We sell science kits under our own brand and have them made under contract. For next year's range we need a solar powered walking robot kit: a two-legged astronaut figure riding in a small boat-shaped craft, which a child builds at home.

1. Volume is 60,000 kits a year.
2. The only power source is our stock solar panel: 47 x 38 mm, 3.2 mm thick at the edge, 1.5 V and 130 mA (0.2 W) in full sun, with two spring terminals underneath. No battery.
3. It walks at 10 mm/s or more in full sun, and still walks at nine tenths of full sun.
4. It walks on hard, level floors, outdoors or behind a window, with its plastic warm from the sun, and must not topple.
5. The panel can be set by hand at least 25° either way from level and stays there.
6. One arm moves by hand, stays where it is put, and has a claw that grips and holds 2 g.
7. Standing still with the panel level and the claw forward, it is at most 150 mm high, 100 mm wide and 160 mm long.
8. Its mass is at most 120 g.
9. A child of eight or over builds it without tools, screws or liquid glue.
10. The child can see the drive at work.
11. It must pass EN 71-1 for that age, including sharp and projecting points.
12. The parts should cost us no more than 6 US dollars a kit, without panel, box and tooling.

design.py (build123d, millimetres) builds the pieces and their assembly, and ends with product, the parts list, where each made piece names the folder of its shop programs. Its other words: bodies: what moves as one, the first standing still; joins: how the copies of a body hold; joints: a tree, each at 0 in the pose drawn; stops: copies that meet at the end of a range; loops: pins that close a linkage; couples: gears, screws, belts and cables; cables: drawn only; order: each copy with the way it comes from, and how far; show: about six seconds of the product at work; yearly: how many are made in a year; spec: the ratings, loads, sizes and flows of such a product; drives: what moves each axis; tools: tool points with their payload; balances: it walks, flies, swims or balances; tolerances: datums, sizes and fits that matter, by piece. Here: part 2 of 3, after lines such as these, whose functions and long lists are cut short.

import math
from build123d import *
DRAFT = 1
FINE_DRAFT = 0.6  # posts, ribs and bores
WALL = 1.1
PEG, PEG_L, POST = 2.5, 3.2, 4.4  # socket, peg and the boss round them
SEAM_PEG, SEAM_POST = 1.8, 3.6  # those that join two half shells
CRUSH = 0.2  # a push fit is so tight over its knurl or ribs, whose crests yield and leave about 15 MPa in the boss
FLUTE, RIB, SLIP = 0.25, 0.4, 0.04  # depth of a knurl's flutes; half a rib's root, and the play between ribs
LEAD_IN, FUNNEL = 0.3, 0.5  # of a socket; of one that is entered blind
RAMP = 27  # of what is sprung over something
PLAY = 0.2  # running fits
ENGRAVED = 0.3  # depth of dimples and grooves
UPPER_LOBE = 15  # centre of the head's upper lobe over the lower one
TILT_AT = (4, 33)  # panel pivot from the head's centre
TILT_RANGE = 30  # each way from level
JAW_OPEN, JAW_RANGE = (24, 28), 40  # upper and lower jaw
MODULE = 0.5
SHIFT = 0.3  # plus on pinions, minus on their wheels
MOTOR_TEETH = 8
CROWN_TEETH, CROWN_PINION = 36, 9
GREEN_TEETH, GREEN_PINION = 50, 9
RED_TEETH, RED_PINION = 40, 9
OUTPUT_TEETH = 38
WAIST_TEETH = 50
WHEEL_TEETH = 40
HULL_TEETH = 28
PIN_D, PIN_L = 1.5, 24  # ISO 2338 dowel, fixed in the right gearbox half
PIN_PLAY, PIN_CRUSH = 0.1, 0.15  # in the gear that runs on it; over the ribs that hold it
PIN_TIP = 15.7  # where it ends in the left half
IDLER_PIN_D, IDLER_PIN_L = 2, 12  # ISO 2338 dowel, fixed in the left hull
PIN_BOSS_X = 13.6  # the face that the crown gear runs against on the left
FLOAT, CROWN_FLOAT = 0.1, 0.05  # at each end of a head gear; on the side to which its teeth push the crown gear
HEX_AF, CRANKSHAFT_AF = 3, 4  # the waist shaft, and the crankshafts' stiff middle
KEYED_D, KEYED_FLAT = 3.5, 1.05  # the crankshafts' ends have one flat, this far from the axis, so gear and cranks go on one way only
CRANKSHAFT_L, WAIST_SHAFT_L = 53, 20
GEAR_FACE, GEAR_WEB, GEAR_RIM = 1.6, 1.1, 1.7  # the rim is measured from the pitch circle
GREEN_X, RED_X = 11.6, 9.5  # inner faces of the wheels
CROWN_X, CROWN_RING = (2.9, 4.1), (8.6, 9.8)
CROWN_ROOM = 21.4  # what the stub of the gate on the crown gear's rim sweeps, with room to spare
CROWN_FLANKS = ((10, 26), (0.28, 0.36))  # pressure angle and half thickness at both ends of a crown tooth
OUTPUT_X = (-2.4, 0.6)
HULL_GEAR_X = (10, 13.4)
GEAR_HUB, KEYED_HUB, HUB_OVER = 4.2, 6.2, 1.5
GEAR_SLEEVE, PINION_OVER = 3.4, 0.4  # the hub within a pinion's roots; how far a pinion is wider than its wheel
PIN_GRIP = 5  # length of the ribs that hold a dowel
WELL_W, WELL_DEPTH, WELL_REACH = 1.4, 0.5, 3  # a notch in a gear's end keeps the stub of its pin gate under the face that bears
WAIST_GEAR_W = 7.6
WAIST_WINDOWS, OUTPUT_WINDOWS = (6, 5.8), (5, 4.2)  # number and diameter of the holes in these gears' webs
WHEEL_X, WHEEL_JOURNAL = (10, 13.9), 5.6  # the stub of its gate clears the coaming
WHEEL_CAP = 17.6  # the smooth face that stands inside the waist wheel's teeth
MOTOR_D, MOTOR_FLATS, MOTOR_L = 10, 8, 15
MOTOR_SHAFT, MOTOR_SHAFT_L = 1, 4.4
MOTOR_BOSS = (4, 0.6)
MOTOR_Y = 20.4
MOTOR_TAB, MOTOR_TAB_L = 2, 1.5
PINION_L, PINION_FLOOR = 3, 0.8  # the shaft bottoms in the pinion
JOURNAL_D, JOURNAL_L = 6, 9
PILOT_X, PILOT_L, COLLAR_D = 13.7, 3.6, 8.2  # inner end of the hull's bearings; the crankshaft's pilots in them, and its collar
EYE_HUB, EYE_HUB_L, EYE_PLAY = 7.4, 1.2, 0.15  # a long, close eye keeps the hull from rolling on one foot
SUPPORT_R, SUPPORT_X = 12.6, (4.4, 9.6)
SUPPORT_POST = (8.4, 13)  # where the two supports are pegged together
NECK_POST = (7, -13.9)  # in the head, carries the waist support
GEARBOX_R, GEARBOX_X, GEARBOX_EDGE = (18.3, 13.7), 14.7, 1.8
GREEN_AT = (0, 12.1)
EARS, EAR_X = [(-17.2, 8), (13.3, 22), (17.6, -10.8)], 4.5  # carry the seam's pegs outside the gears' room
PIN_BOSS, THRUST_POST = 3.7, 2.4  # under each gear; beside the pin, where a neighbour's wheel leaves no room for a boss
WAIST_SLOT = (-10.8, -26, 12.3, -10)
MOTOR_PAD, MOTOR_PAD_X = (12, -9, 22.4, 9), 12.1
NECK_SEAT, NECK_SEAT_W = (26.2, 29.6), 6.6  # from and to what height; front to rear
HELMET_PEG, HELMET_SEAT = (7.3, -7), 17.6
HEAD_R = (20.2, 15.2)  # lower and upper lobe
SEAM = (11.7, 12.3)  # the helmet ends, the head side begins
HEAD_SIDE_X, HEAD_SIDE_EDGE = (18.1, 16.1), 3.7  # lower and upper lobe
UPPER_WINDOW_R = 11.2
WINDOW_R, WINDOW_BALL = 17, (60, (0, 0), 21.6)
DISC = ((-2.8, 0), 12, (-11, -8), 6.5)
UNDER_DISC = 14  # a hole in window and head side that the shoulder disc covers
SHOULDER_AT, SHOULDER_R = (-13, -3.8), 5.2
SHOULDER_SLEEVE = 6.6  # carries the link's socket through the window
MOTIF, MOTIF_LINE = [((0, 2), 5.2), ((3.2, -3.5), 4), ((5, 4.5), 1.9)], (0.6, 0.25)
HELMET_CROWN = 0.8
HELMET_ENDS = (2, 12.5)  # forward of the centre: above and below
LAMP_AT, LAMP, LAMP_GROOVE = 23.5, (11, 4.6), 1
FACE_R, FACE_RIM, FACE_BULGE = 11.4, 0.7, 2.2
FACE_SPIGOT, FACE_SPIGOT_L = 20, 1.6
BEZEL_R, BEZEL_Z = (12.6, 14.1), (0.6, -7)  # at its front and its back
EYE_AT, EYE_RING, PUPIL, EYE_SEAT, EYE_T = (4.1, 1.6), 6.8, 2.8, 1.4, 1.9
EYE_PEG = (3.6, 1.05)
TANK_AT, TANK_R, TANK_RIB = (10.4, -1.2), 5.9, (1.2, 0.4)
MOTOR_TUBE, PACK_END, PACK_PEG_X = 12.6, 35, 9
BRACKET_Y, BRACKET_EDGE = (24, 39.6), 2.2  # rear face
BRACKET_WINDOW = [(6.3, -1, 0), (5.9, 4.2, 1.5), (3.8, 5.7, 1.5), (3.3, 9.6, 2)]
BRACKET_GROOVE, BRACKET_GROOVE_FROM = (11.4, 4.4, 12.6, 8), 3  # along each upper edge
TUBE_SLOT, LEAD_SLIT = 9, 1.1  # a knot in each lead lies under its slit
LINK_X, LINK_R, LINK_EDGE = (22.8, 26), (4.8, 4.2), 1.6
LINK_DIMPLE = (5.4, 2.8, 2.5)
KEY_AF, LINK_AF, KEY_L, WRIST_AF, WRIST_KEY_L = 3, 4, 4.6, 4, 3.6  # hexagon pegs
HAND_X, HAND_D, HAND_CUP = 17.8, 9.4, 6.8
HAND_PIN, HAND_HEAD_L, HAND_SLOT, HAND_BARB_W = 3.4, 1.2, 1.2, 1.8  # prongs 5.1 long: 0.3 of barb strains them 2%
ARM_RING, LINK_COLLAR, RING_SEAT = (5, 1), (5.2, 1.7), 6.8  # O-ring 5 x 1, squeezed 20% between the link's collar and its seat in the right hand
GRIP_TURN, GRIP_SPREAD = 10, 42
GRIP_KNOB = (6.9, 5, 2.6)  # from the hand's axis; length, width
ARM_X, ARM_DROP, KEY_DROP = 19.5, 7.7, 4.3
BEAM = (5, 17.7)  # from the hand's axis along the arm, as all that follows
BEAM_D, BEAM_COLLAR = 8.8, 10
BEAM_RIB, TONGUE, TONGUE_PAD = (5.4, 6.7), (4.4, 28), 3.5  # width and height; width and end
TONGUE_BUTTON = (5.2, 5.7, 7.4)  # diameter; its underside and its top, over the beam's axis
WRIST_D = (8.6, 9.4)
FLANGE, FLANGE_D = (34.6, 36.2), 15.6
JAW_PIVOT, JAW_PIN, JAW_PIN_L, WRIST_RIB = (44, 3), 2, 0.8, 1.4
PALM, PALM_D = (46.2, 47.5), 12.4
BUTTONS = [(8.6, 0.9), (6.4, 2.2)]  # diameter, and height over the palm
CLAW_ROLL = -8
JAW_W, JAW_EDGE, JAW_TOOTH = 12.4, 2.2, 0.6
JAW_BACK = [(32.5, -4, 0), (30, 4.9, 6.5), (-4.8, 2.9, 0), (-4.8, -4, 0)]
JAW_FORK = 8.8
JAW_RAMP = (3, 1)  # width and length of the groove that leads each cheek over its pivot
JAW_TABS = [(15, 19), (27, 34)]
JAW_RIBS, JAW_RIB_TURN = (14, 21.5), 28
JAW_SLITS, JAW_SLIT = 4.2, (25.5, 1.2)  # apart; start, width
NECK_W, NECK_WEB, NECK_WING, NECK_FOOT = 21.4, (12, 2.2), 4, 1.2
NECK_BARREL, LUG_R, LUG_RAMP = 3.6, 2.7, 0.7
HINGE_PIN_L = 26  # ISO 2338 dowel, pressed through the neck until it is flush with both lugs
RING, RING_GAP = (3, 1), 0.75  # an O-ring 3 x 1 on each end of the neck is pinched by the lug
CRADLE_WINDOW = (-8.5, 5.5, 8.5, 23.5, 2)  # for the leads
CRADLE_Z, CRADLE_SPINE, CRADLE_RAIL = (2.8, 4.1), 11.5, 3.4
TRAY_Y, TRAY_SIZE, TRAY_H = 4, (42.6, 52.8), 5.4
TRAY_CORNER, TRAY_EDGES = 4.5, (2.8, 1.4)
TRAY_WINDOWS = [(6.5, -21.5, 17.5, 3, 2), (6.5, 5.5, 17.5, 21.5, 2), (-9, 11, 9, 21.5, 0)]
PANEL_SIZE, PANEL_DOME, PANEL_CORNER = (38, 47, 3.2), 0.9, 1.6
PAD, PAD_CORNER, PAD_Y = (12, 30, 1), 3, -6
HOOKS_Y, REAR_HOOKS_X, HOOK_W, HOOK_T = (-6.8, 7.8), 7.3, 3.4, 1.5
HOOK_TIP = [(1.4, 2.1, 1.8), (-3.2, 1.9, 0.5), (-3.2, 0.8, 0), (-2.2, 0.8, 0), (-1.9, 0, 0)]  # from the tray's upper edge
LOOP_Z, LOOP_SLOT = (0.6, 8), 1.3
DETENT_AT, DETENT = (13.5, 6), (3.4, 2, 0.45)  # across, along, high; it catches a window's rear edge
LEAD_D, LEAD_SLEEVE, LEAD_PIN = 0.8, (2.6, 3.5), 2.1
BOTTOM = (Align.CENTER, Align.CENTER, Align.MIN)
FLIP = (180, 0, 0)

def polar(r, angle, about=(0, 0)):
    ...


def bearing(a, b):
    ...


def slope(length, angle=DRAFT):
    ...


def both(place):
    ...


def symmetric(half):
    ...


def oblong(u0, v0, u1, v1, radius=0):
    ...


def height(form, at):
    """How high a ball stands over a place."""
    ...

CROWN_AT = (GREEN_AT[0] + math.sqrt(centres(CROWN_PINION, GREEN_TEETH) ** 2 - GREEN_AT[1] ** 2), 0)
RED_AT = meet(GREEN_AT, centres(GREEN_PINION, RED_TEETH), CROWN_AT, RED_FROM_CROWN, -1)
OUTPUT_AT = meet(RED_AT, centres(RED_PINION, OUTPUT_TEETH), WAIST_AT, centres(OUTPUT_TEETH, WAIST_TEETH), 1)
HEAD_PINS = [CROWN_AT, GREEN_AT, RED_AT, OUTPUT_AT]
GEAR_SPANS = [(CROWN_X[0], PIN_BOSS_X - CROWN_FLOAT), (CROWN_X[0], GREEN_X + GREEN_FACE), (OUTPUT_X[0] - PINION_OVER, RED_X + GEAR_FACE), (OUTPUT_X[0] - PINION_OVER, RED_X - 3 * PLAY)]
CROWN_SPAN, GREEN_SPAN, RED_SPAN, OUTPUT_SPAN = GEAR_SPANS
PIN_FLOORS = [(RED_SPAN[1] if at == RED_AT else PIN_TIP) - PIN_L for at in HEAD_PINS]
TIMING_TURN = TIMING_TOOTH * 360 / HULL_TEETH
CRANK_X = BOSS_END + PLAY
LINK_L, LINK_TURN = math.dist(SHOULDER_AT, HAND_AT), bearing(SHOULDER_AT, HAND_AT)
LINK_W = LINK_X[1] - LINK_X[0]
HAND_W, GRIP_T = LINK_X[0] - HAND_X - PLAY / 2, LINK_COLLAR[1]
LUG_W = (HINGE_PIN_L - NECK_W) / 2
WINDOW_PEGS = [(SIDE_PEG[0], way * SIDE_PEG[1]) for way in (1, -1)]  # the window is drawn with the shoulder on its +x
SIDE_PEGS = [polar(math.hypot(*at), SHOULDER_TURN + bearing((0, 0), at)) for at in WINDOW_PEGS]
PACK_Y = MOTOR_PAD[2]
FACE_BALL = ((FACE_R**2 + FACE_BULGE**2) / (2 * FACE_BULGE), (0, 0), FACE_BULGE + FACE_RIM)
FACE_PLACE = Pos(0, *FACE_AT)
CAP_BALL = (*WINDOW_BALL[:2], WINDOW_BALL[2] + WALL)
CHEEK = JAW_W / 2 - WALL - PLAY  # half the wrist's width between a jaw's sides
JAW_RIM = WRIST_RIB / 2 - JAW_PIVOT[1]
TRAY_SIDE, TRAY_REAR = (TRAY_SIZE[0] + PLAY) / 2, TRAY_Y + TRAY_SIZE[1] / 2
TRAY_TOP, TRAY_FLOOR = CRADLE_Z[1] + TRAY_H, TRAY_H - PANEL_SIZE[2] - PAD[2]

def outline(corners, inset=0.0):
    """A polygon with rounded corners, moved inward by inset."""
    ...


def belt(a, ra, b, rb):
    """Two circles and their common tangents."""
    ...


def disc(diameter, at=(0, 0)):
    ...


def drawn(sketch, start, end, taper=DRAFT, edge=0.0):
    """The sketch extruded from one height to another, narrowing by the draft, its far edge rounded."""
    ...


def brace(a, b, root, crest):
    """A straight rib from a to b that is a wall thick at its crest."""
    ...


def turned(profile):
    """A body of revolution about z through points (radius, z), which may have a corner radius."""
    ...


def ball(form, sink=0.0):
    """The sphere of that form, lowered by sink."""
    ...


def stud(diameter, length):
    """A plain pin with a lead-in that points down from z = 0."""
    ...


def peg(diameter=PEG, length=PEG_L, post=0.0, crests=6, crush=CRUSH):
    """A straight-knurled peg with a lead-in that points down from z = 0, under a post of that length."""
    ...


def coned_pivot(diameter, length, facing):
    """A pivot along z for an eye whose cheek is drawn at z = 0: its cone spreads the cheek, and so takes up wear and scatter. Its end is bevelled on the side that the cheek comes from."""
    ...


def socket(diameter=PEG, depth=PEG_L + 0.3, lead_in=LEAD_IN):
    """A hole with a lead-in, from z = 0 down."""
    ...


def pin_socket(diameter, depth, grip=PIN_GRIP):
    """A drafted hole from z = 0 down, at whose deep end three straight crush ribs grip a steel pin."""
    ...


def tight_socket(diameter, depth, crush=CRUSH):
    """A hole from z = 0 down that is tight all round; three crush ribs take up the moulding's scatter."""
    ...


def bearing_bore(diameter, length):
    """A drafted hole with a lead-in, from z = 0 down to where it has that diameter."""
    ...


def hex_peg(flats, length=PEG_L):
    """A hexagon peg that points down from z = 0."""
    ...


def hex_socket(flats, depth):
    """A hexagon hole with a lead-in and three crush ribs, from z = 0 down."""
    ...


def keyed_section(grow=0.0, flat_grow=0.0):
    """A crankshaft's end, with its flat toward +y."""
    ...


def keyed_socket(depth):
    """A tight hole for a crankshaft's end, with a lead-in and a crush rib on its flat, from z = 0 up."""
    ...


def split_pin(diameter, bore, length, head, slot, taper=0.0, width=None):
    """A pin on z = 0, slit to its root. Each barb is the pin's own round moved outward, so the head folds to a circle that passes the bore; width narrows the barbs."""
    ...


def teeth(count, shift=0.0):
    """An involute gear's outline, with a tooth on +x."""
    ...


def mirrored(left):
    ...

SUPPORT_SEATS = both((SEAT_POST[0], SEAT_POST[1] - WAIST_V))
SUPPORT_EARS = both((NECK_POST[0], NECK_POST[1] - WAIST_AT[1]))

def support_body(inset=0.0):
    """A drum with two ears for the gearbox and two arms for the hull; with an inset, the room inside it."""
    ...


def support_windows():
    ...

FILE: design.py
def make_waist_support():
    """It butts against its twin at z = 0, with a blade behind each hull peg and a post under each ear, of which one is pegged into the other."""
    inner, outer = SUPPORT_X
    posts = both(SUPPORT_POST)
    with BuildPart() as room:
        add(support_body(WALL))
        for at in posts:
            add(drawn(disc(SEAM_POST + 0.1, at), outer, inner, FINE_DRAFT), mode=Mode.SUBTRACT)
    with BuildPart() as support:
        add(support_body())
        add(room.part, mode=Mode.SUBTRACT)
        add(drawn(disc(WHEEL_JOURNAL + 2 * WALL + 0.6), outer, inner))
        for at in posts:
            add(drawn(disc(SEAM_POST - 0.1, at), inner, 0, FINE_DRAFT))
        for u, v in SUPPORT_SEATS:
            add(brace((u, v - POST / 2), (u, v + POST / 2), outer - WALL, 0))
        add(support_windows(), mode=Mode.SUBTRACT)
        with Locations((0, 0, outer)):
            add(bearing_bore(WHEEL_JOURNAL + PLAY, outer - inner), mode=Mode.SUBTRACT)
        with Locations(*[(*at, outer) for at in SUPPORT_SEATS + SUPPORT_EARS]):
            add(peg(), rotation=FLIP)
        with Locations(posts[0]):
            add(peg(SEAM_PEG))
        with Locations(posts[1]):
            add(socket(SEAM_PEG), rotation=FLIP, mode=Mode.SUBTRACT)
    return support.part


def lobes(radii, inset=0.0):
    return belt((0, 0), radii[0] - inset, (0, UPPER_LOBE), radii[1] - inset)


def gearbox_body(inset=0.0):
    """The left half of the gearbox; with an inset, the room inside it."""
    with BuildPart() as body:
        add(drawn(lobes(GEARBOX_R, inset), 0, GEARBOX_X - inset, FINE_DRAFT, GEARBOX_EDGE - inset))
        add(drawn(outline(oblong(*MOTOR_PAD, 2), inset), 0, MOTOR_PAD_X - inset))
    return body.part


def gearbox_openings():
    """The slot underneath for output gear and waist supports, the neck's slot and the motor's seat."""
    u, (width, web) = TILT_AT[0], NECK_WEB
    with BuildPart() as openings:
        add(drawn(outline(oblong(*WAIST_SLOT)), 0, SUPPORT_X[1] + PLAY))
        add(drawn(outline(oblong(u - web / 2, NECK_SEAT[0] - 1, u + web / 2, TILT_AT[1]), -0.08), 0, width / 2 + 0.05, FINE_DRAFT))
        add(drawn(outline(oblong(u - web / 2 - NECK_FOOT, NECK_SEAT[0] - WALL, u + web / 2 + NECK_FOOT, NECK_SEAT[0]), -0.08), 0, width / 2 + PLAY, FINE_DRAFT))
        with BuildSketch(Plane.YZ.offset(MOTOR_Y)):
            Circle(MOTOR_D / 2 + 0.05)
            Rectangle(2 * MOTOR_D, MOTOR_FLATS + 0.1, mode=Mode.INTERSECT)
        extrude(amount=MOTOR_L / 2)
        with BuildSketch(Plane.YZ.offset(MOTOR_Y)):
            Circle(MODULE * (MOTOR_TEETH / 2 + 2))
        extrude(amount=-PINION_L)
    return openings.part


def gearbox_room():
    """The inside of the gearbox, less the neck's seat and the motor's wall."""
    u = TILT_AT[0]
    with BuildPart() as room:
        add(gearbox_body(WALL))
        split(bisect_by=Plane((MOTOR_Y - 1, 0, 0), z_dir=(-1, 0, -slope(1))))
        add(drawn(outline(oblong(u - NECK_SEAT_W, NECK_SEAT[0], u + NECK_SEAT_W, TILT_AT[1]), -slope(GEARBOX_X)), GEARBOX_X, 0), mode=Mode.SUBTRACT)
    return room.part


def gearbox_half():
    u, side_seat = TILT_AT[0], HEAD_SIDE_X[0] - WALL
    with BuildPart() as box:
        add(gearbox_body())
        add(drawn(outline(oblong(u - NECK_SEAT_W / 2, NECK_SEAT[0], u + NECK_SEAT_W / 2, NECK_SEAT[1], 0.6)), 0, NECK_WEB[0] / 2 + 2))
        for at in EARS:
            add(drawn(belt(at, SEAM_POST / 2 + 0.1, (at[0] * 0.8, at[1] * 0.8), SEAM_POST / 2 + 0.1), 0, EAR_X))
        for at in SIDE_PEGS:
            add(drawn(disc(POST + 0.2, at), GEARBOX_X, side_seat))
        add(gearbox_room(), mode=Mode.SUBTRACT)
        add(gearbox_openings(), mode=Mode.SUBTRACT)
        for at in both(NECK_POST):
            add(drawn(disc(POST + 0.2, at), PIN_BOSS_X, SUPPORT_X[1]))
        with Locations(*[(*at, SUPPORT_X[1]) for at in both(NECK_POST)]):
            add(socket(), rotation=FLIP, mode=Mode.SUBTRACT)
        with Locations(*[(*at, side_seat) for at in SIDE_PEGS]):
            add(socket(), mode=Mode.SUBTRACT)
        with Locations((-HELMET_SEAT, HELMET_PEG[1], HELMET_PEG[0])):
            add(socket(), rotation=(0, -90, 0), mode=Mode.SUBTRACT)
        with Locations((PACK_Y - slope(PACK_PEG_X), TANK_AT[1], PACK_PEG_X)):
            add(socket(), rotation=(0, 90, 0), mode=Mode.SUBTRACT)
    return box.part


def make_left_gearbox():
    """The lid: funnels take the tips of three pins, and its wall, a boss and two posts keep the gears on them."""
    boss = GREEN_SPAN[1] + FLOAT
    tips = ((CROWN_AT, PIN_BOSS_X), (GREEN_AT, boss), (OUTPUT_AT, PIN_BOSS_X))
    with BuildPart() as box:
        add(gearbox_half())
        add(drawn(disc(CROWN_ROOM, CROWN_AT), 0, CROWN_X[1] + 1), mode=Mode.SUBTRACT)
        add(drawn(disc(PIN_BOSS, GREEN_AT), PIN_BOSS_X, boss))
        for at, mouth in tips:
            add(drawn(disc(PIN_BOSS + 0.5, at), GEARBOX_X, PIN_TIP + PLAY + 0.9, 10))
            with Locations((*at, mouth)):
                add(socket(PIN_D + SLIP, PIN_TIP + PLAY - mouth, FUNNEL), rotation=FLIP, mode=Mode.SUBTRACT)
        for at, neighbour, (_, end) in ((RED_AT, GREEN_AT, RED_SPAN), (OUTPUT_AT, RED_AT, OUTPUT_SPAN)):
            add(drawn(disc(THRUST_POST, polar(THRUST_POST + PLAY, bearing(neighbour, at), at)), PIN_BOSS_X, end + FLOAT))
        with Locations(*EARS):
            add(peg(SEAM_PEG))
    return box.part


def make_right_gearbox():
    """The four pins are pressed to the floors of tall bosses, three of them cored, on which the gears then stand. The red gear's pin has a free tip, so its ribs are twice as long and webs stay its boss."""
    seats = [CROWN_FLOAT - PLAY + CROWN_SPAN[0], *[start - FLOAT for start, _ in GEAR_SPANS[1:]]]
    with BuildPart() as box:
        add(gearbox_half())
        for at, seat in zip(HEAD_PINS, seats):
            add(drawn(disc(PIN_BOSS + 2 * slope(PIN_BOSS_X + seat, FINE_DRAFT), at), PIN_BOSS_X, -seat, FINE_DRAFT))
        for at in (GREEN_AT, OUTPUT_AT):
            add(brace(RED_AT, at, PIN_BOSS_X, PIN_BOSS_X / 2))
        for at, seat, floor in zip(HEAD_PINS, seats, PIN_FLOORS):
            with Locations((*at, -seat)):
                add(pin_socket(PIN_D, seat - floor, seat - floor - 2 * LEAD_IN if at == RED_AT else PIN_GRIP), rotation=FLIP, mode=Mode.SUBTRACT)
            if at != RED_AT:
                add(drawn(disc(PIN_BOSS - 1.6, at), GEARBOX_X, WALL - floor), mode=Mode.SUBTRACT)
        with Locations(*EARS):
            add(socket(SEAM_PEG), rotation=FLIP, mode=Mode.SUBTRACT)
        mirror(about=Plane.YZ, mode=Mode.REPLACE)
    return box.part


def head_side_body(inset=0.0):
    """Both lobes, and the lower one's dome on them; with an inset, the room inside."""
    r, top = HEAD_R[0] - 0.3 - inset, HEAD_SIDE_X[0] - inset
    with BuildPart() as body:
        add(drawn(lobes(HEAD_R, inset), SEAM[1], HEAD_SIDE_X[1] - inset, DRAFT, HEAD_SIDE_EDGE - inset))
        add(turned([(0, SEAM[1]), (r, SEAM[1]), (r - 0.3, SEAM[1] + 2.8 - inset / 4, 5 - inset), (WINDOW_R + 0.7 - inset / 2, top), (0, top)]))
    return body.part


def bezel(grow=0.0):
    """The helmet's raised ring round the face."""
    (front_r, back_r), (front, back) = BEZEL_R, BEZEL_Z
    return turned([(0, back - grow), (back_r + grow, back - grow), (front_r + grow, front + grow, 0.6), (0, front + grow)])


def make_left_head_side():
    lower, upper = HEAD_SIDE_X
    with BuildPart() as side:
        add(head_side_body())
        add(head_side_body(WALL), mode=Mode.SUBTRACT)
        with BuildSketch(Plane.XY.offset(upper - WALL - 0.1)):
            with Locations((0, UPPER_LOBE)):
                Circle(UPPER_WINDOW_R)
            Circle(HEAD_R[0] - 0.6, mode=Mode.SUBTRACT)
        extrude(amount=2 * WALL, mode=Mode.SUBTRACT)
        with BuildSketch(Plane.XY.offset(lower - WALL - 0.1)):
            Circle(WINDOW_R - 0.8)
            add(belt(DISC[0], DISC[1] - 1, *DISC[2:]), mode=Mode.SUBTRACT)
            Circle(UNDER_DISC / 2)
        extrude(amount=2 * WALL, mode=Mode.SUBTRACT)
        with Locations(*[(*at, lower) for at in SIDE_PEGS]):
            add(socket(depth=2 * WALL), mode=Mode.SUBTRACT)
        with Locations(Rot(0, -90, 0) * FACE_PLACE):
            add(bezel(LEAD_IN), mode=Mode.SUBTRACT)
    return side.part


def make_right_head_side():
    return mirrored(make_left_head_side())


def make_side_window():
    base, notch = HEAD_SIDE_X[0], SHOULDER_SLEEVE / 2 + PLAY
    with BuildPart() as window:
        add(drawn(disc(2 * WINDOW_R), base, CAP_BALL[2], 10))
        add(ball(WINDOW_BALL), mode=Mode.INTERSECT)
        add(ball(WINDOW_BALL, WALL), mode=Mode.SUBTRACT)
        for at in WINDOW_PEGS:
            add(drawn(disc(POST + 0.7, at), height(WINDOW_BALL, at) - WALL / 2, base))
        with BuildSketch(Plane.XY.offset(base)):
            with Locations(*WINDOW_PEGS):
                Circle(PEG / 2 + 0.25)
            Circle(UNDER_DISC / 2)
            add(belt((math.hypot(*SHOULDER_AT), 0), notch, (WINDOW_R, 0), notch))
        extrude(amount=POST, mode=Mode.SUBTRACT)
    return window.part


def make_left_shoulder():
    """The cap on the side window, whose two pegs pin window and head side to the gearbox."""
    base, tip = HEAD_SIDE_X[0], HEAD_SIDE_X[0] - WALL - PEG_L + 0.5
    with BuildPart() as motif:
        with BuildSketch(Plane.XY.offset(base)):
            for centre, radius in reversed(MOTIF):
                with Locations(centre):
                    Circle(radius)
                    Circle(radius - MOTIF_LINE[0], mode=Mode.SUBTRACT)
        extrude(amount=2 * PEG_L)
        add(ball(CAP_BALL, -MOTIF_LINE[1]), mode=Mode.INTERSECT)
    with BuildPart() as shoulder:
        with BuildSketch(Plane.XY.offset(base)):
            add(belt(*DISC))
            Circle(WINDOW_R + 0.3, mode=Mode.INTERSECT)
        extrude(amount=2 * PEG_L)
        add(ball(CAP_BALL), mode=Mode.INTERSECT)
        add(motif.part)
        add(drawn(disc(2 * SHOULDER_R, SHOULDER_AT), base, LINK_X[0], 5, edge=0.8))
        add(ball(WINDOW_BALL), mode=Mode.SUBTRACT)
        add(drawn(disc(SHOULDER_SLEEVE, SHOULDER_AT), base, LINK_X[0] - WALL, -DRAFT))
        with Locations(Location((*SHOULDER_AT, LINK_X[0]), LINK_TURN)):
            add(hex_socket(LINK_AF, 2 * PEG_L), mode=Mode.SUBTRACT)
        for at in SIDE_PEGS:
            top = height(CAP_BALL, at) - WALL / 2
            with Locations((*at, top)):
                add(peg(length=top - tip))
    return shoulder.part


def make_right_shoulder():
    return mirrored(make_left_shoulder())


def helmet_body(inset=0.0):
    """The head's outline, crowned from side to side."""
    reach = BEZEL_R[1] + 1
    fall = HELMET_CROWN * (1 - (reach / SEAM[1]) ** 2)
    with BuildPart() as body:
        for x, crown in ((-reach, fall), (0, HELMET_CROWN), (reach, fall)):
            with BuildSketch(Plane((x, 0, 0), x_dir=(0, 0, 1), z_dir=(-1, 0, 0))):
                add(lobes(HEAD_R, inset - crown))
        loft()
    return body.part


def make_helmet():
    above, below = HELMET_ENDS
    reach = 2 * HEAD_R[0]
    with BuildPart() as groove:
        with BuildSketch(Plane.XY.offset(above)):
            with Locations((0, LAMP_AT)):
                SlotOverall(*LAMP)
                SlotOverall(*[size - 2 * LAMP_GROOVE for size in LAMP], mode=Mode.SUBTRACT)
        extrude(amount=HEAD_R[0])
        add(helmet_body(ENGRAVED), mode=Mode.SUBTRACT)
    with BuildPart() as posts:
        with Locations(*[(*at, HELMET_SEAT) for at in both(HELMET_PEG)]):
            add(peg(post=PEG_L))
        add(helmet_body(WALL / 2), mode=Mode.INTERSECT)
    with BuildPart() as helmet:
        with BuildSketch(Plane.YZ):
            Polygon((reach, above), (0, above), (-1, below), (-reach, below), (-reach, reach), (reach, reach), align=None)
        extrude(amount=SEAM[1], both=True)
        add(drawn(outline(oblong(-SEAM[0] - 0.1, -reach, SEAM[0] + 0.1, reach)), above, reach, FINE_DRAFT), mode=Mode.INTERSECT)
        add(helmet_body(), mode=Mode.INTERSECT)
        add(groove.part, mode=Mode.SUBTRACT)
        with Locations(FACE_PLACE):
            add(bezel())
        add(helmet_body(WALL), mode=Mode.SUBTRACT)
        with Locations(FACE_PLACE):
            add(drawn(disc(FACE_SPIGOT + 3 * WALL), 0, -FACE_SPIGOT_L + 0.1, 10))
            add(drawn(disc(2 * FACE_R + PLAY), 0, PEG_L, -3), mode=Mode.SUBTRACT)
            add(socket(FACE_SPIGOT, FACE_SPIGOT_L), mode=Mode.SUBTRACT)
            add(drawn(disc(FACE_SPIGOT + 0.05), -FACE_SPIGOT_L, BEZEL_Z[1], -DRAFT), mode=Mode.SUBTRACT)
        add(posts.part)
    return helmet.part


def make_face_dome():
    length = FACE_SPIGOT_L
    with BuildPart() as room:
        add(drawn(disc(FACE_SPIGOT - 2 * (WALL + FLUTE)), -length, FACE_BALL[2], 2))
        add(ball(FACE_BALL, WALL), mode=Mode.INTERSECT)
        for at in both(EYE_AT):
            add(drawn(disc(EYE_RING + 2, at), FACE_BALL[2], EYE_SEAT - 1.1, 10), mode=Mode.SUBTRACT)
    with BuildPart() as face:
        add(drawn(disc(2 * FACE_R), 0, FACE_BALL[2] + 1, 3))
        add(ball(FACE_BALL), mode=Mode.INTERSECT)
        add(peg(FACE_SPIGOT, length, crests=12, crush=2 * CRUSH))
        add(room.part, mode=Mode.SUBTRACT)
        for at in both(EYE_AT):
            add(drawn(disc(EYE_RING + PLAY, at), EYE_SEAT, FACE_BALL[2] + 1, -5), mode=Mode.SUBTRACT)
            with Locations((*at, EYE_SEAT)):
                add(peg(*EYE_PEG), rotation=FLIP)
    return face.part


def make_eye():
    with BuildPart() as eye:
        add(turned([(PUPIL / 2, 0), (EYE_RING / 2, 0), (EYE_RING / 2 - 0.05, EYE_T, 0.6), (PUPIL / 2, EYE_T, 0.3)]))
        add(socket(*EYE_PEG), rotation=FLIP, mode=Mode.SUBTRACT)
    return eye.part


def make_backpack():
    """Two tanks with the motor's tube between them, drawn from their open rear ends forward."""
    length, bore = PACK_END - PACK_Y + slope(PACK_PEG_X), TANK_R - WALL
    (x, v), (rib, rise) = TANK_AT, TANK_RIB
    with BuildSketch() as bay:
        Circle(MOTOR_D / 2 + PLAY)
        Rectangle(MOTOR_FLATS + 2 * PLAY, 2 * MOTOR_D, mode=Mode.INTERSECT)
    with BuildPart() as pack:
        add(drawn(disc(MOTOR_TUBE), 0, length - 0.3, FINE_DRAFT))
        for at in both(TANK_AT):
            add(drawn(disc(2 * TANK_R, at), 0, length, FINE_DRAFT, edge=1))
        add(drawn(outline(oblong(-x - TANK_R - rise, v - rib / 2, x + TANK_R + rise, v + rib / 2)), 0, length - 1.5, FINE_DRAFT))
        with Locations(*both(TANK_AT)):
            add(turned([(0, 0), (bore + LEAD_IN, 0), (bore, LEAD_IN), (bore, 3), (bore - 0.2, length - WALL), (0, length - WALL)]), mode=Mode.SUBTRACT)
        add(drawn(bay.sketch, 0, length, FINE_DRAFT), mode=Mode.SUBTRACT)
        with Locations(*[(*at, length) for at in both((PACK_PEG_X, v))]):
            add(peg(), rotation=FLIP)
    return pack.part


def bracket_body(inset=0.0):
    """A cap over both tanks, drawn from its front edge rearward; with an inset, the room inside it."""
    r = TANK_R + TANK_RIB[1] + PLAY + WALL + 0.2 - inset
    left, right = both(TANK_AT)
    return drawn(belt(left, r, right, r), 0, BRACKET_Y[1] - BRACKET_Y[0] - inset, edge=BRACKET_EDGE - inset)


def bracket_windows():
    """The stepped windows that show the tanks, the slot for the motor's tube, and the leads' slits."""
    (x, v), slot = TANK_AT, PACK_END - BRACKET_Y[0] + PLAY
    with BuildPart() as windows:
        with BuildSketch(Plane.YZ.offset(x), Plane.YZ.offset(-2 * x)):
            with Locations((v, 0)):
                add(outline(symmetric(BRACKET_WINDOW)))
        extrude(amount=x)
        add(drawn(outline(oblong(-TUBE_SLOT / 2, MOTOR_D / 3, TUBE_SLOT / 2, MOTOR_D)), 0, slot))
        for u in (-MOTOR_TAB, MOTOR_TAB):
            add(drawn(outline(oblong(u - LEAD_SLIT / 2, MOTOR_D / 3, u + LEAD_SLIT / 2, MOTOR_D)), slot - 0.1, slot + 2 * LEAD_D, 0))
    return windows.part


def make_pack_bracket():
    floor, seat = BRACKET_Y[1] - BRACKET_Y[0] - WALL, PACK_END - BRACKET_Y[0]
    r, tip = TANK_R - WALL, seat - 2.8
    with BuildPart() as grooves:
        add(drawn(outline(oblong(*BRACKET_GROOVE)), BRACKET_GROOVE_FROM, floor + WALL, -DRAFT))
        mirror(about=Plane.YZ)
        add(bracket_body(ENGRAVED), mode=Mode.SUBTRACT)
    with BuildPart() as bracket:
        add(bracket_body())
        add(grooves.part, mode=Mode.SUBTRACT)
        add(bracket_body(WALL), mode=Mode.SUBTRACT)
        add(bracket_windows(), mode=Mode.SUBTRACT)
        for at in both(TANK_AT):
            with Locations((*at, seat)):
                add(peg(2 * r, seat - tip, crests=8, crush=1.5 * CRUSH))
            add(drawn(disc(2 * r + 0.9, at), floor, seat))
            add(drawn(disc(2 * (r - WALL - FLUTE), at), tip, floor, FINE_DRAFT), mode=Mode.SUBTRACT)
        add(drawn(outline(oblong(-MOTOR_TAB, -MOTOR_D / 2 + 0.8, MOTOR_TAB, -MOTOR_D / 2 + 2.2, 0.5)), floor, MOTOR_Y + MOTOR_L - BRACKET_Y[0]))
    return bracket.part


# Gear train


def tip_radius(count, shift):
    return MODULE * (count / 2 + shift + 1)


def pin_bore(start, end, relief=FUNNEL):
    """The bore in which a head gear runs on its pin, with a lead-in at each end, and drafted over the relief at its start."""
    r = (PIN_D + PIN_PLAY) / 2
    mouth = r + slope(relief, FINE_DRAFT)
    return turned([(0, start), (mouth + 0.2, start), (mouth, start + 0.2), (r, start + relief), (r, end - 0.2), (r + 0.2, end), (0, end)])


def web_windows(count, diameter, circle, start, end):
    with BuildPart() as windows:
        with BuildSketch(Plane.XY.offset(start)):
            with PolarLocations(circle / 2, count):
                Circle(diameter / 2)
        extrude(amount=end - start)
    return windows.part


def gate_well(face):
    """The notch round the pin gate, in the end of a gear, from its axis along +x."""
    half = WELL_W / 2
    return drawn(outline(oblong(-half, -half, WELL_REACH + half, half, half - 0.1)), face, face - WELL_DEPTH, 5)

def make_motor_pinion():
    with BuildPart() as pinion:
        extrude(teeth(MOTOR_TEETH, SHIFT), PINION_L + PINION_FLOOR)
        add(tight_socket(MOTOR_SHAFT, PINION_L, CRUSH / 2), rotation=FLIP, mode=Mode.SUBTRACT)
    return pinion.part


def crown_tooth():
    """A tooth of the face gear: its pressure angle grows toward the rim."""
    plane = MODULE * (MOTOR_TEETH / 2 + SHIFT)
    tip, root = plane - 0.85 * MODULE, CROWN_X[0] + 0.1
    with BuildPart() as tooth:
        for r, angle, half in zip(CROWN_RING, *CROWN_FLANKS):
            with BuildSketch(Plane.YZ.offset(r)):
                top, foot = half - slope(plane - tip, angle), half + slope(root - plane, angle)
                Polygon((-top, tip), (top, tip), (foot, root), (-foot, root), align=None)
        loft()
    return tooth.part


def make_crown_gear():
    hub, start, end = tip_radius(CROWN_PINION, SHIFT), GREEN_X - PINION_OVER, GREEN_X + GEAR_FACE + FLOAT
    rim = CROWN_RING[1] + 0.1
    with BuildPart() as gear:
        add(turned([(0, CROWN_X[0]), (rim, CROWN_X[0]), (rim - 0.05, CROWN_X[1]), (hub + 0.1, CROWN_X[1]), (hub, start), (0, start)]))
        with PolarLocations(0, CROWN_TEETH):
            add(crown_tooth())
        add(drawn(teeth(CROWN_PINION, SHIFT), start, end, 0))
        add(drawn(disc(GEAR_SLEEVE), end, CROWN_SPAN[1]))
        add(pin_bore(*CROWN_SPAN), mode=Mode.SUBTRACT)
    return gear.part


def make_green_gear():
    start, end = RED_X - PINION_OVER, GREEN_SPAN[1]
    with BuildPart() as gear:
        add(drawn(teeth(GREEN_TEETH, -SHIFT), GREEN_X, end, 0))
        add(drawn(teeth(GREEN_PINION, SHIFT), start, GREEN_X, 0))
        add(drawn(disc(GEAR_SLEEVE), start, GREEN_SPAN[0], FINE_DRAFT))
        add(pin_bore(*GREEN_SPAN, start - GREEN_SPAN[0] - WALL), mode=Mode.SUBTRACT)
    return gear.part


def make_red_gear():
    hub, step, (start, end) = tip_radius(RED_PINION, SHIFT), OUTPUT_X[1] + 3 * PLAY, RED_SPAN
    with BuildPart() as gear:
        add(drawn(teeth(RED_TEETH, -SHIFT), RED_X, end, 0))
        add(turned([(0, step), (hub, step), (hub + 0.1, RED_X), (0, RED_X)]))
        add(drawn(teeth(RED_PINION, SHIFT), start, step, 0))
        add(pin_bore(start, end), mode=Mode.SUBTRACT)
        add(gate_well(end), mode=Mode.SUBTRACT)
    return gear.part


def plain_gear(count, shift, span, hub, over=HUB_OVER):
    """A spur gear with a recessed web and a hub that stands out on its inner side."""
    start, end = span
    with BuildPart() as gear:
        add(drawn(teeth(count, shift), start, end, 0))
        add(drawn(disc(MODULE * count - 2 * GEAR_RIM), start, end - GEAR_WEB, 3), mode=Mode.SUBTRACT)
        add(drawn(disc(hub), end - GEAR_WEB, start - over))
    return gear.part


def make_output_gear():
    with BuildPart() as gear:
        add(plain_gear(OUTPUT_TEETH, -SHIFT, OUTPUT_X, GEAR_HUB, PINION_OVER))
        add(web_windows(*OUTPUT_WINDOWS, (GEAR_HUB + MODULE * OUTPUT_TEETH) / 2 - GEAR_RIM, *OUTPUT_X), mode=Mode.SUBTRACT)
        add(drawn(disc(GEAR_HUB + 0.1), OUTPUT_X[1], OUTPUT_SPAN[1], FINE_DRAFT))
        add(pin_bore(*OUTPUT_SPAN), mode=Mode.SUBTRACT)
        add(gate_well(OUTPUT_SPAN[1]), mode=Mode.SUBTRACT)
    return gear.part


def make_idler():
    with BuildPart() as gear:
        add(plain_gear(HULL_TEETH, 0, HULL_GEAR_X, GEAR_HUB))
        with Locations((0, 0, HULL_GEAR_X[1])):
            add(socket(IDLER_PIN_D + PLAY, HULL_GEAR_X[1]), mode=Mode.SUBTRACT)
    return gear.part


def make_crank_gear():
    """Its sleeve is the crankshaft's pilot in the left hull; a raised spoke is its timing mark."""
    (start, end), tip = HULL_GEAR_X, PILOT_X + PILOT_L
    with BuildPart() as gear:
        add(plain_gear(HULL_TEETH, 0, HULL_GEAR_X, KEYED_HUB))
        add(turned([(0, end), (JOURNAL_D / 2, end), (JOURNAL_D / 2 - 0.04, tip - LEAD_IN), (JOURNAL_D / 2 - LEAD_IN, tip), (0, tip)]))
        add(brace(polar(KEYED_HUB / 2 - 0.5, TIMING_TURN), polar(MODULE * (HULL_TEETH / 2 - 1.5), TIMING_TURN), end - GEAR_WEB, start - ENGRAVED))
        with Locations((0, 0, start - HUB_OVER)):
            add(keyed_socket(end - start + HUB_OVER), mode=Mode.SUBTRACT)
        add(drawn(disc(KEYED_D + 2 * PLAY), tip, end), mode=Mode.SUBTRACT)
    return gear.part


def make_waist_gear():
    half, hub, rim = WAIST_GEAR_W / 2, KEYED_HUB / 2, MODULE * WAIST_TEETH / 2 - GEAR_RIM
    with BuildPart() as gear:
        add(drawn(teeth(WAIST_TEETH, SHIFT), -half, half, 0))
        for way in (1, -1):
            add(turned([(hub, way * half), (rim, way * half), (rim - 0.1, way * GEAR_WEB / 2), (hub + 0.1, way * GEAR_WEB / 2)]), mode=Mode.SUBTRACT)
        add(web_windows(*WAIST_WINDOWS, hub + rim, -half, half), mode=Mode.SUBTRACT)
        with Locations((0, 0, half)):
            add(hex_socket(HEX_AF, WAIST_GEAR_W), mode=Mode.SUBTRACT)
        add(gate_well(half), mode=Mode.SUBTRACT)
    return gear.part


def make_waist_wheel():
    (start, end), journal, tail = WHEEL_X, WHEEL_JOURNAL / 2, WAIST_GEAR_W / 2
    shoulder, seat = SUPPORT_X[1] + PLAY, WAIST_SHAFT_L / 2 + PLAY
    with BuildPart() as wheel:
        add(drawn(teeth(WHEEL_TEETH), start, end - ENGRAVED, 0))
        add(drawn(disc(WHEEL_CAP + 2 * ENGRAVED), end - ENGRAVED, end, 45))
        add(drawn(disc(MODULE * WHEEL_TEETH - 2 * GEAR_RIM), start, end - GEAR_WEB, 3), mode=Mode.SUBTRACT)
        add(turned([(0, tail), (journal - 0.35, tail), (journal - 0.07, tail + LEAD_IN), (journal, shoulder), (journal + 0.8, shoulder), (journal + 0.9, end - 1), (0, end - 1)]))
        with Locations((0, 0, tail)):
            add(hex_socket(HEX_AF, seat - tail), rotation=FLIP, mode=Mode.SUBTRACT)
        add(drawn(disc(HEX_AF - 0.3), seat, end - GEAR_WEB), mode=Mode.SUBTRACT)
    return wheel.part


def hex_bar(flats, start, end):
    """A hexagon along x with chamfered ends."""
    with BuildPart() as bar:
        with BuildSketch(Plane.YZ.offset(start)):
            RegularPolygon(flats / 2, 6, major_radius=False)
        extrude(amount=end - start)
        chamfer(bar.edges().filter_by(Axis.X, reverse=True), LEAD_IN)
    return bar.part


def make_crankshaft():
    """Its thicker middle is the shoulder of its gear. A pilot and a collar locate it in the right hull until the cranks are on, and bear the push of fitting them."""
    half, r, collar = CRANKSHAFT_L / 2, JOURNAL_D / 2, COLLAR_D / 2
    face, tip = LEAD_IN - PILOT_X, -PILOT_X - PILOT_L
    with BuildPart() as shaft:
        with BuildSketch(Plane.YZ.offset(-half)):
            add(keyed_section())
        extrude(amount=CRANKSHAFT_L)
        chamfer(shaft.edges().group_by(Axis.X)[0] + shaft.edges().group_by(Axis.X)[-1], LEAD_IN)
        add(hex_bar(CRANKSHAFT_AF, JOURNAL_L + PLAY - CRANK_X, HULL_GEAR_X[0] - HUB_OVER))
        add(turned([(0, face), (collar, face + 0.05), (collar, face + WALL), (0, face + WALL + 0.05)]), rotation=(0, 90, 0))
        add(turned([(0, tip - 0.05), (r - FUNNEL, tip), (r, tip + FUNNEL), (r, tip + WALL), (0, tip + WALL + 0.05)]), rotation=(0, 90, 0))
    return shaft.part


def make_waist_shaft():
    return hex_bar(HEX_AF, -WAIST_SHAFT_L / 2, WAIST_SHAFT_L / 2)


def dowel(diameter, length):
    with BuildPart() as pin:
        Cylinder(diameter / 2, length, align=BOTTOM)
        chamfer(pin.edges().filter_by(GeomType.CIRCLE), diameter / 10)
    return pin.part


def make_gear_pin():
    return dowel(PIN_D, PIN_L)


def make_idler_pin():
    return dowel(IDLER_PIN_D, IDLER_PIN_L)


def make_hinge_pin():
    return dowel(PIN_D, HINGE_PIN_L)


def make_motor():
    """The can, from its front face at z = 0 down, with two solder tabs behind."""
    with BuildPart() as can:
        with BuildSketch():
            Circle(MOTOR_D / 2)
            Rectangle(MOTOR_FLATS, 2 * MOTOR_D, mode=Mode.INTERSECT)
        extrude(amount=-MOTOR_L)
        fillet(can.edges().group_by(Axis.Z)[-1], 0.4)
        Cylinder(MOTOR_BOSS[0] / 2, MOTOR_BOSS[1], align=BOTTOM)
        with Locations(*[(x, 0, -MOTOR_L) for x in (-MOTOR_TAB, MOTOR_TAB)]):
            Box(0.3, 1.4, 2 * MOTOR_TAB_L)
        with Locations((0, 0, MOTOR_BOSS[1])):
            Hole(MOTOR_SHAFT / 2 + 0.03, MOTOR_L - 1)
    return can.part


def make_motor_shaft():
    foot = MOTOR_BOSS[1] + 1.1 - MOTOR_L
    with BuildPart() as shaft:
        with Locations((0, 0, foot)):
            Cylinder(MOTOR_SHAFT / 2, MOTOR_SHAFT_L - foot, align=BOTTOM)
        chamfer(shaft.edges().group_by(Axis.Z)[-1], 0.1)
    return shaft.part


# Arms and claw


def make_arm_link():
    """From the shoulder along +x to the hand, where it has a collar for the arm's ring or the grip."""
    hand, (at, length, width) = (LINK_L, 0), LINK_DIMPLE
    with BuildPart() as link:
        add(drawn(belt((0, 0), LINK_R[0], hand, LINK_R[1]), 0, LINK_W, 3, edge=LINK_EDGE))
        with BuildSketch(Plane.XY.offset(LINK_W)):
            with Locations((at, 0)):
                Ellipse(length, width)
                Ellipse(length - 1, width - 1, mode=Mode.SUBTRACT)
        extrude(amount=-ENGRAVED, mode=Mode.SUBTRACT)
        add(hex_peg(LINK_AF, KEY_L))
        with Locations(hand):
            add(stud(*LINK_COLLAR))
        with Locations((*hand, -LINK_COLLAR[1])):
            add(socket(HAND_PIN, LINK_W + LINK_COLLAR[1]), rotation=FLIP, mode=Mode.SUBTRACT)
    return link.part


def o_ring(bore, cord):
    with BuildPart() as ring:
        Torus((bore + cord) / 2, cord / 2)
    return ring.part


def make_friction_ring():
    return o_ring(*RING)


def make_arm_ring():
    return o_ring(*ARM_RING)


def hand_ring(width, depth):
    """A cup of that depth which opens toward the astronaut's middle."""
    r, cup = HAND_D / 2, HAND_CUP / 2
    return turned([(0, depth), (cup - depth / 4, depth), (cup, 0), (r - 0.05, 0, 0.6), (r, ARM_X - HAND_X), (r - 0.05, width, 0.6), (0, width)])


def make_left_hand():
    width = HAND_W + PLAY / 2 - GRIP_T
    with BuildPart() as hand:
        add(hand_ring(width, width - WALL))
        with Locations((0, 0, width)):
            add(peg(HAND_PIN, GRIP_T + LINK_W - 1), rotation=FLIP)
    return hand.part


def make_grip():
    """A plate between hand and link, with a knob over the hand and a finger under it."""
    inner, (knob, length, width) = HAND_D / 2 + PLAY, GRIP_KNOB
    depth = LINK_X[0] - HAND_X - 0.5
    with BuildSketch() as finger:
        with BuildLine(mode=Mode.PRIVATE):
            track = CenterArc((0, 0), inner + WALL / 2, 270 - GRIP_SPREAD, 2 * GRIP_SPREAD)
        SlotArc(track, WALL)
    with BuildPart() as grip:
        with BuildSketch():
            Circle(LINK_R[1] + 0.3)
            add(belt((0, 0), 1.6, (0, knob), 1))
            add(outline([(0, 0, 0), (*polar(inner + 0.6, 270 - GRIP_SPREAD), 0), (0, -inner - 1, 0), (*polar(inner + 0.6, 270 + GRIP_SPREAD), 0)]))
        extrude(amount=GRIP_T)
        add(drawn(finger.sketch, 0, depth))
        add(drawn(belt((width / 2 - length / 2, knob), width / 2, (length / 2 - width / 2, knob), width / 2), 0, depth - 1, edge=1))
        add(tight_socket(LINK_COLLAR[0], GRIP_T), rotation=FLIP, mode=Mode.SUBTRACT)
    return grip.part


def barb_windows(height):
    """Where the mould's core comes up through the right hand's cup to the underside of its barbs."""
    with BuildPart() as windows:
        with BuildSketch():
            with GridLocations(0, HAND_PIN + PLAY, 1, 2):
                Rectangle(HAND_BARB_W + PLAY, LINK_COLLAR[0] - HAND_PIN - PLAY)
        extrude(amount=height)
    return windows.part


def make_right_hand():
    """The claw arm's pivot: a split pin for the link that rises from the floor of the ring's seat, and a key for the beam along +x."""
    floor = HAND_W - LINK_COLLAR[1]
    middle, half = ARM_X - HAND_X, KEY_AF * 0.63
    tang = outline([(BEAM[0], -KEY_DROP - half, 0), (BEAM[0], -KEY_DROP + half, 0), (HAND_CUP / 2 + 0.6, -1, 0), (1, -HAND_CUP / 2 - 0.6, 0), (2.5, -KEY_DROP - half, 0)])
    with BuildPart() as windows:
        add(barb_windows(floor))
        Cylinder((HAND_PIN - PLAY) / 2, floor, align=BOTTOM, mode=Mode.SUBTRACT)
    with BuildPart() as hand:
        add(hand_ring(HAND_W, floor - WALL))
        for end in (0, 2 * middle):
            add(drawn(tang, middle, end))
        with Locations(Location((BEAM[0] - 0.1, -KEY_DROP, middle), (0, -90, 0)) * Rot(0, 0, 30)):
            add(hex_peg(KEY_AF, KEY_L + 0.1))
        with Locations((0, 0, HAND_W)):
            add(socket(RING_SEAT, LINK_COLLAR[1], PLAY), mode=Mode.SUBTRACT)
        add(windows.part, mode=Mode.SUBTRACT)
        with Locations((0, 0, floor)):
            add(split_pin(HAND_PIN - PLAY, HAND_PIN, LINK_COLLAR[1] + LINK_W + PLAY, HAND_HEAD_L, HAND_SLOT, width=HAND_BARB_W))
    return hand.part


def make_arm_beam():
    """A sleeve along z that reaches under the hand, with a rib on top whose tongue lies over the wrist."""
    (start, end), r, collar = BEAM, BEAM_D / 2, BEAM_COLLAR / 2
    (rib, top), (tongue, reach), key = BEAM_RIB, TONGUE, ARM_DROP - KEY_DROP
    flat = key - KEY_AF * 0.7  # under the hand
    with BuildSketch() as hollow:
        Circle(r - WALL - 0.2)
        add(outline(oblong(-r, flat - WALL - 0.1, r, r)), mode=Mode.SUBTRACT)
    with BuildPart() as beam:
        add(turned([(0, 0), (r - 0.2, 0, 0.6), (r, end - 3.2), (collar - 0.05, end - 2.7), (collar, end), (0, end)]))
        add(drawn(outline(oblong(-r - 1, flat, r + 1, top)), 0, start), mode=Mode.SUBTRACT)
        add(drawn(outline(oblong(-rib / 2, key - 1, rib / 2, top, 0.8)), end, start, FINE_DRAFT))
        add(drawn(outline(oblong(-tongue / 2, collar - 0.1, tongue / 2, top, 0.6)), end, reach, FINE_DRAFT))
        for way in (1, -1):
            add(drawn(outline(oblong(-rib / 2 - 0.4, collar - 0.1, rib / 2 + 0.4, top + 0.7, 0.7)), end, end + way * TONGUE_PAD, 3))
        with Locations((0, 0, reach - 1)):
            add(drawn(disc(TONGUE_BUTTON[0]), *TONGUE_BUTTON[1:], 3, 0.6), rotation=(-90, 0, 0))
        with Locations((0, 0, end)):
            add(hex_peg(WRIST_AF, WRIST_KEY_L), rotation=FLIP)
        with Locations(Location((0, key, start), 30)):
            add(hex_socket(KEY_AF, KEY_L + 0.2), rotation=FLIP, mode=Mode.SUBTRACT)
        add(drawn(disc(KEY_AF - 0.3, (0, key)), start + KEY_L, end - WALL), mode=Mode.SUBTRACT)
        add(drawn(hollow.sketch, 0, end - WALL), mode=Mode.SUBTRACT)
    return beam.part


def wrist_socket():
    """The seat of the beam's peg, and the core behind it."""
    with BuildPart() as hole:
        with Locations(Location((BEAM[1], 0, 0), (0, -90, 0)) * Rot(0, 0, -CLAW_ROLL)):
            add(hex_socket(WRIST_AF, WRIST_KEY_L + 0.3))
        add(drawn(disc(WRIST_AF - 0.3), BEAM[1] + WRIST_KEY_L, FLANGE[0], FINE_DRAFT), rotation=(0, 90, 0))
    return hole.part


def make_wrist():
    """Neck, flange and palm along +x; the jaws' pivots point along z."""
    (s, v), flange, (back, front) = JAW_PIVOT, FLANGE_D / 2, PALM
    boss = JAW_PIN / 2 + 0.5
    spine = [(FLANGE[1] - 1, flange - 0.5), (s - 3, v + 1.5), (back + 0.5, v + 1.5)]
    rib = [(FLANGE[1] - 1, flange - 0.5), (s - 5, JAW_W / 2 + 0.2), (front - 0.3, JAW_W / 2 + 0.2)]
    with BuildPart() as palm:
        add(turned([(0, back - 0.15), (PALM_D / 2, back), (PALM_D / 2, front - 0.15, 0.4), (0, front)]), rotation=(0, 90, 0))
        Box(4 * front, 2 * PALM_D, 2 * CHEEK, mode=Mode.INTERSECT)
        for diameter, rise in BUTTONS:
            add(turned([(0, front - 0.5), (diameter / 2, front - 0.5), (diameter / 2 - 0.1, front + rise - 0.1, 0.4), (1, front + rise), (0, front + rise)]), rotation=(0, 90, 0))
    with BuildPart() as stop:
        for way in (1, -1):
            add(drawn(outline(oblong(rib[0][0], -WRIST_RIB / 2 - 0.03, rib[-1][0], WRIST_RIB / 2 + 0.03)), 0, way * flange, FINE_DRAFT))
        with BuildSketch(Plane.XZ):
            Polygon(*[(u, -w) for u, w in rib], *reversed(rib), align=None)
        extrude(amount=WRIST_RIB, both=True, mode=Mode.INTERSECT)
    with BuildPart() as wrist:
        add(turned([(0, BEAM[1]), (WRIST_D[0] / 2, BEAM[1]), (WRIST_D[1] / 2, FLANGE[0] - 0.2), (flange, FLANGE[0]), (flange, FLANGE[1] - 0.2, 0.4), (0, FLANGE[1])]), rotation=(0, 90, 0))
        with BuildSketch():
            Polygon(*[(u, -w) for u, w in spine], *reversed(spine), align=None)
        extrude(amount=WRIST_RIB / 2, both=True)
        add(palm.part)
        add(stop.part)
        for way in (1, -1):
            add(drawn(belt((s, v), boss, (s, -v), boss), 0, way * (CHEEK - PLAY), FINE_DRAFT))
            for side in (1, -1):
                with Locations((s, side * v, way * (CHEEK + PLAY))):
                    add(coned_pivot(JAW_PIN, JAW_PIN_L, side * way * (90 + JAW_RANGE / 2)), rotation=(90 - way * 90, 0, 0))
        add(wrist_socket(), mode=Mode.SUBTRACT)
    return wrist.part


def jaw_body(inset=0.0):
    """A trough along +x from the pivot, open downward; with an inset, the room inside it."""
    half = JAW_W / 2 - inset
    with BuildPart() as body:
        with BuildSketch(Plane.XZ):
            add(outline([(u - 2 * inset * (u < 0), z - 2 * inset * (z < 0), r) for u, z, r in JAW_BACK], inset))
        extrude(amount=half, both=True)
        draft(body.faces().filter_by(Plane.XZ), Plane.XY, DRAFT)
        fillet([edge for edge in body.edges() if abs(edge.center().Y) > 1 and edge.center().X > 0 and edge.center().Z > JAW_BACK[0][1] + 0.5], JAW_EDGE - inset)
    return body.part


def make_jaw():
    tip, fork, (slit, slit_w) = JAW_BACK[0][0], JAW_W / 2 - JAW_EDGE + 0.1, JAW_SLIT
    cheek, (groove, ramp) = CHEEK + PLAY, JAW_RAMP
    with BuildPart() as room:
        add(jaw_body(WALL))
        for s in JAW_RIBS:
            with Locations(Location((s, 0), JAW_RIB_TURN)):
                add(drawn(outline(oblong(-0.6, -JAW_W, 0.6, JAW_W)), JAW_BACK[1][1], 0.5), mode=Mode.SUBTRACT)
        with BuildSketch(Plane.XY.offset(JAW_BACK[1][1])):
            with Locations(((JAW_FORK + slit) / 2, 0)):
                with GridLocations(0, JAW_SLITS, 1, 2):
                    Rectangle(slit - JAW_FORK, WALL)
        extrude(amount=-3.6, mode=Mode.SUBTRACT)
    with BuildPart() as jaw:
        add(jaw_body())
        add(room.part, mode=Mode.SUBTRACT)
        with BuildSketch(Plane.XZ):
            add(outline([(*polar(-JAW_RIM / math.cos(math.radians(JAW_RANGE / 2)), -90 - JAW_RANGE / 2), -JAW_RIM), (tip + 1, JAW_RIM, 0), (tip + 1, JAW_W, 0), (*polar(JAW_W, 180 - JAW_RANGE, polar(-JAW_RIM, -90 - JAW_RANGE)), 0)]))
            for start, end in JAW_TABS:
                add(outline(oblong(start, JAW_RIM - JAW_TOOTH, end, 0)))
        extrude(amount=JAW_W, both=True, mode=Mode.INTERSECT)
        add(drawn(outline(oblong(-JAW_FORK, -fork, JAW_FORK, fork, 1)), 0, JAW_FORK), mode=Mode.SUBTRACT)
        with BuildSketch(Plane.XY.offset(JAW_BACK[0][1])):
            with Locations((tip, 0)):
                with GridLocations(0, JAW_SLITS, 1, 2):
                    SlotOverall(2 * (tip - slit), slit_w)
        extrude(amount=JAW_W, mode=Mode.SUBTRACT)
        with BuildSketch(Plane.YZ):
            add(outline(symmetric([(cheek + slope(2 * ramp, RAMP), JAW_RIM - ramp, 0), (cheek - slope(ramp, RAMP), JAW_RIM + 2 * ramp, 0)])))
        extrude(amount=groove / 2, both=True, mode=Mode.SUBTRACT)
        with BuildSketch(Plane.XZ):
            Circle((JAW_PIN + PLAY) / 2)
        extrude(amount=JAW_W, both=True, mode=Mode.SUBTRACT)
    return jaw.part


# Neck, cradle, tray and panel


def neck_bores():
    """The two halves of the hinge pin's hole, whose ribs meet in the middle."""
    end = NECK_W / 2 - PLAY / 2
    with BuildPart() as bore:
        with Locations((end, 0, 0)):
            add(pin_socket(PIN_D, end, grip=PIN_GRIP / 2), rotation=(0, 90, 0))
    return bore.part, mirrored(bore.part)


def make_neck():
    """The hinge pin's barrel along x, with a spigot for a ring on each end and a wing that stops the cradle, on a web whose foot is trapped in the gearbox."""
    under, over = [v - TILT_AT[1] for v in NECK_SEAT]
    wing = (CRADLE_Z[0] - NECK_WING * math.sin(math.radians(TILT_RANGE))) / math.cos(math.radians(TILT_RANGE))
    half, (width, web) = NECK_W / 2 - RING_GAP, NECK_WEB
    with BuildPart() as neck:
        Cylinder(NECK_BARREL / 2, 2 * half, rotation=(0, 90, 0))
        Cylinder((RING[0] + PLAY) / 2, NECK_W - PLAY, rotation=(0, 90, 0))
        add(drawn(outline(oblong(-width / 2, under - 1, width / 2, 0)), -web / 2, web / 2, 0))
        for way in (1, -1):
            with Locations((way * half, 0, 0)):
                add(drawn(disc(RING[0] + 2 * RING[1]), 0, WALL, 0), rotation=(0, -way * 90, 0))
            add(drawn(outline(oblong(0.1 - half, wing - WALL, half - 0.1, wing + slope(NECK_WING))), 0, way * NECK_WING))
            add(drawn(outline(oblong(-width / 2 - 1.5, over, width / 2 + 1.5, over + WALL)), 0, way * (web / 2 + NECK_FOOT), 0))
            add(drawn(outline(oblong(-width / 2, under - WALL, width / 2, under)), 0, way * (web / 2 + NECK_FOOT), 0))
        add(neck_bores(), mode=Mode.SUBTRACT)
    return neck.part


def hook():
    """A post at x = 0 whose tip reaches toward -x over the tray's rim."""
    low, rim = CRADLE_Z[0], TRAY_TOP + PLAY / 2
    with BuildPart() as post:
        with BuildSketch(Plane.XZ):
            add(outline([(0, rim, 0), (0.1, low, 0), (HOOK_T + 0.1, low, 0), *[(x, rim + z, r) for x, z, r in HOOK_TIP]]))
        extrude(amount=HOOK_W, both=True)
        add(drawn(outline(oblong(-2 * HOOK_W, -HOOK_W / 2, HOOK_W, HOOK_W / 2)), low, 2 * rim, FINE_DRAFT), mode=Mode.INTERSECT)
    return post.part


def hook_window():
    """Where the mould's core comes up through the cradle to the underside of a hook."""
    return outline(oblong(HOOK_TIP[1][0] - 0.3, -HOOK_W / 2 - 0.1, 0.1, HOOK_W / 2 + 0.1))


HOOK_PLACES = [Location((way * TRAY_SIDE, y), 90 - way * 90) for way in (1, -1) for y in HOOKS_Y] + [Location((x, TRAY_REAR), 90) for x in (REAR_HOOKS_X, -REAR_HOOKS_X)]


def lug_bore():
    """The left lug's eye, with the hinge pin's lead-in on the outside."""
    return Pos(HINGE_PIN_L / 2, 0, 0) * Rot(0, 90, 0) * socket(PIN_D + EYE_PLAY, LUG_W + PLAY)


def cradle_lug():
    """A lug at x = 0 whose ramp slides over the friction ring, on which it then presses."""
    low, ramp = CRADLE_Z[0], LUG_RAMP
    with BuildPart() as lug:
        with BuildSketch(Plane.YZ):
            add(outline([(-LUG_R - 0.2, low, 0), (-LUG_R, -LUG_R, LUG_R - 0.2), (LUG_R, -LUG_R, LUG_R - 0.2), (LUG_R + 0.2, low, 0)]))
        extrude(amount=LUG_W + 0.1)
        with BuildSketch(Plane.XZ):
            Polygon((-0.03, low), (0.03, ramp - LUG_R), (slope(ramp + 0.1, RAMP), -LUG_R - 0.1), (LUG_W - 0.04, -LUG_R - 0.1), (LUG_W + 0.04, low), align=None)
        extrude(amount=2 * LUG_R, both=True, mode=Mode.INTERSECT)
    return lug.part


def make_cradle():
    low, top = CRADLE_Z
    side, front, back = TRAY_SIDE + HOOK_T + 0.1, HOOKS_Y[0] - HOOK_W / 2, HOOKS_Y[1] + HOOK_W / 2
    with BuildPart() as cradle:
        with BuildSketch(Plane.XY.offset(low)):
            add(outline(symmetric([(CRADLE_SPINE + 3, -NECK_WING - 0.5, 0), (CRADLE_SPINE + 5, front, 0), (side, front, 0), (side, back, 0), (CRADLE_SPINE, back, 3), (CRADLE_SPINE, TRAY_REAR + HOOK_T + 0.1, 1)])))
            add(outline(oblong(*CRADLE_WINDOW)), mode=Mode.SUBTRACT)
            with Locations(*HOOK_PLACES):
                add(hook_window(), mode=Mode.SUBTRACT)
        extrude(amount=top - low)
        with Locations(*HOOK_PLACES):
            add(hook())
        with BuildSketch(Plane.YZ.offset(DETENT_AT[0])):
            with Locations((DETENT_AT[1], top)):
                add(outline(symmetric([(DETENT[1] / 2, 0, 0), (DETENT[1] / 4, DETENT[2], 0)])))
        extrude(amount=DETENT[0] / 2, both=True)
        add(drawn(outline(oblong(TRAY_SIDE + 0.2, HOOKS_Y[0], side - 0.1, HOOKS_Y[1])), low, top + CRADLE_RAIL, FINE_DRAFT))
        with BuildSketch(Plane.YZ.offset(TRAY_SIDE + 0.1)):
            add(outline([(front, low, 0), (front, LOOP_Z[0], HOOK_W / 2 - 0.1), (front + HOOK_W, LOOP_Z[0], HOOK_W / 2 - 0.1), (front + HOOK_W, low, 0)]))
        extrude(amount=HOOK_T)
        add(loop_slot(2 * HOOK_T), mode=Mode.SUBTRACT)
        with Locations((NECK_W / 2, 0)):
            add(cradle_lug())
        add(lug_bore(), mode=Mode.SUBTRACT)
        split(bisect_by=Plane.YZ)
        mirror(about=Plane.YZ)
    return cradle.part


def loop_slot(length):
    """The slot through the left front hook."""
    with BuildPart() as slot:
        with BuildSketch(Plane.YZ.offset(TRAY_SIDE - 0.1)):
            with Locations((HOOKS_Y[0], sum(LOOP_Z) / 2)):
                SlotOverall(LOOP_Z[1] - LOOP_Z[0] - HOOK_W + LOOP_SLOT, LOOP_SLOT, rotation=90)
        extrude(amount=length)
    return slot.part


def tray_pocket():
    width, length = PANEL_SIZE[0] / 2 + PLAY, PANEL_SIZE[1] / 2 + PLAY
    return drawn(outline(oblong(-width, -length, width, length, PANEL_CORNER + PLAY), -slope(TRAY_H)), TRAY_H + 1, TRAY_FLOOR)


def make_tray():
    with BuildPart() as tray:
        with BuildSketch():
            RectangleRounded(*TRAY_SIZE, TRAY_CORNER)
        extrude(amount=TRAY_H)
        fillet(tray.edges().group_by(Axis.Z)[0], TRAY_EDGES[0])
        fillet(tray.edges().group_by(Axis.Z)[-1], TRAY_EDGES[1])
        add(tray_pocket(), mode=Mode.SUBTRACT)
        with BuildSketch():
            for window in TRAY_WINDOWS:
                add(outline(oblong(*window)))
            mirror(about=Plane.YZ)
        extrude(amount=TRAY_FLOOR, mode=Mode.SUBTRACT)
    return tray.part


def make_panel_pad():
    with BuildPart() as pad:
        with BuildSketch():
            RectangleRounded(*PAD[:2], PAD_CORNER)
        extrude(amount=PAD[2])
    return pad.part
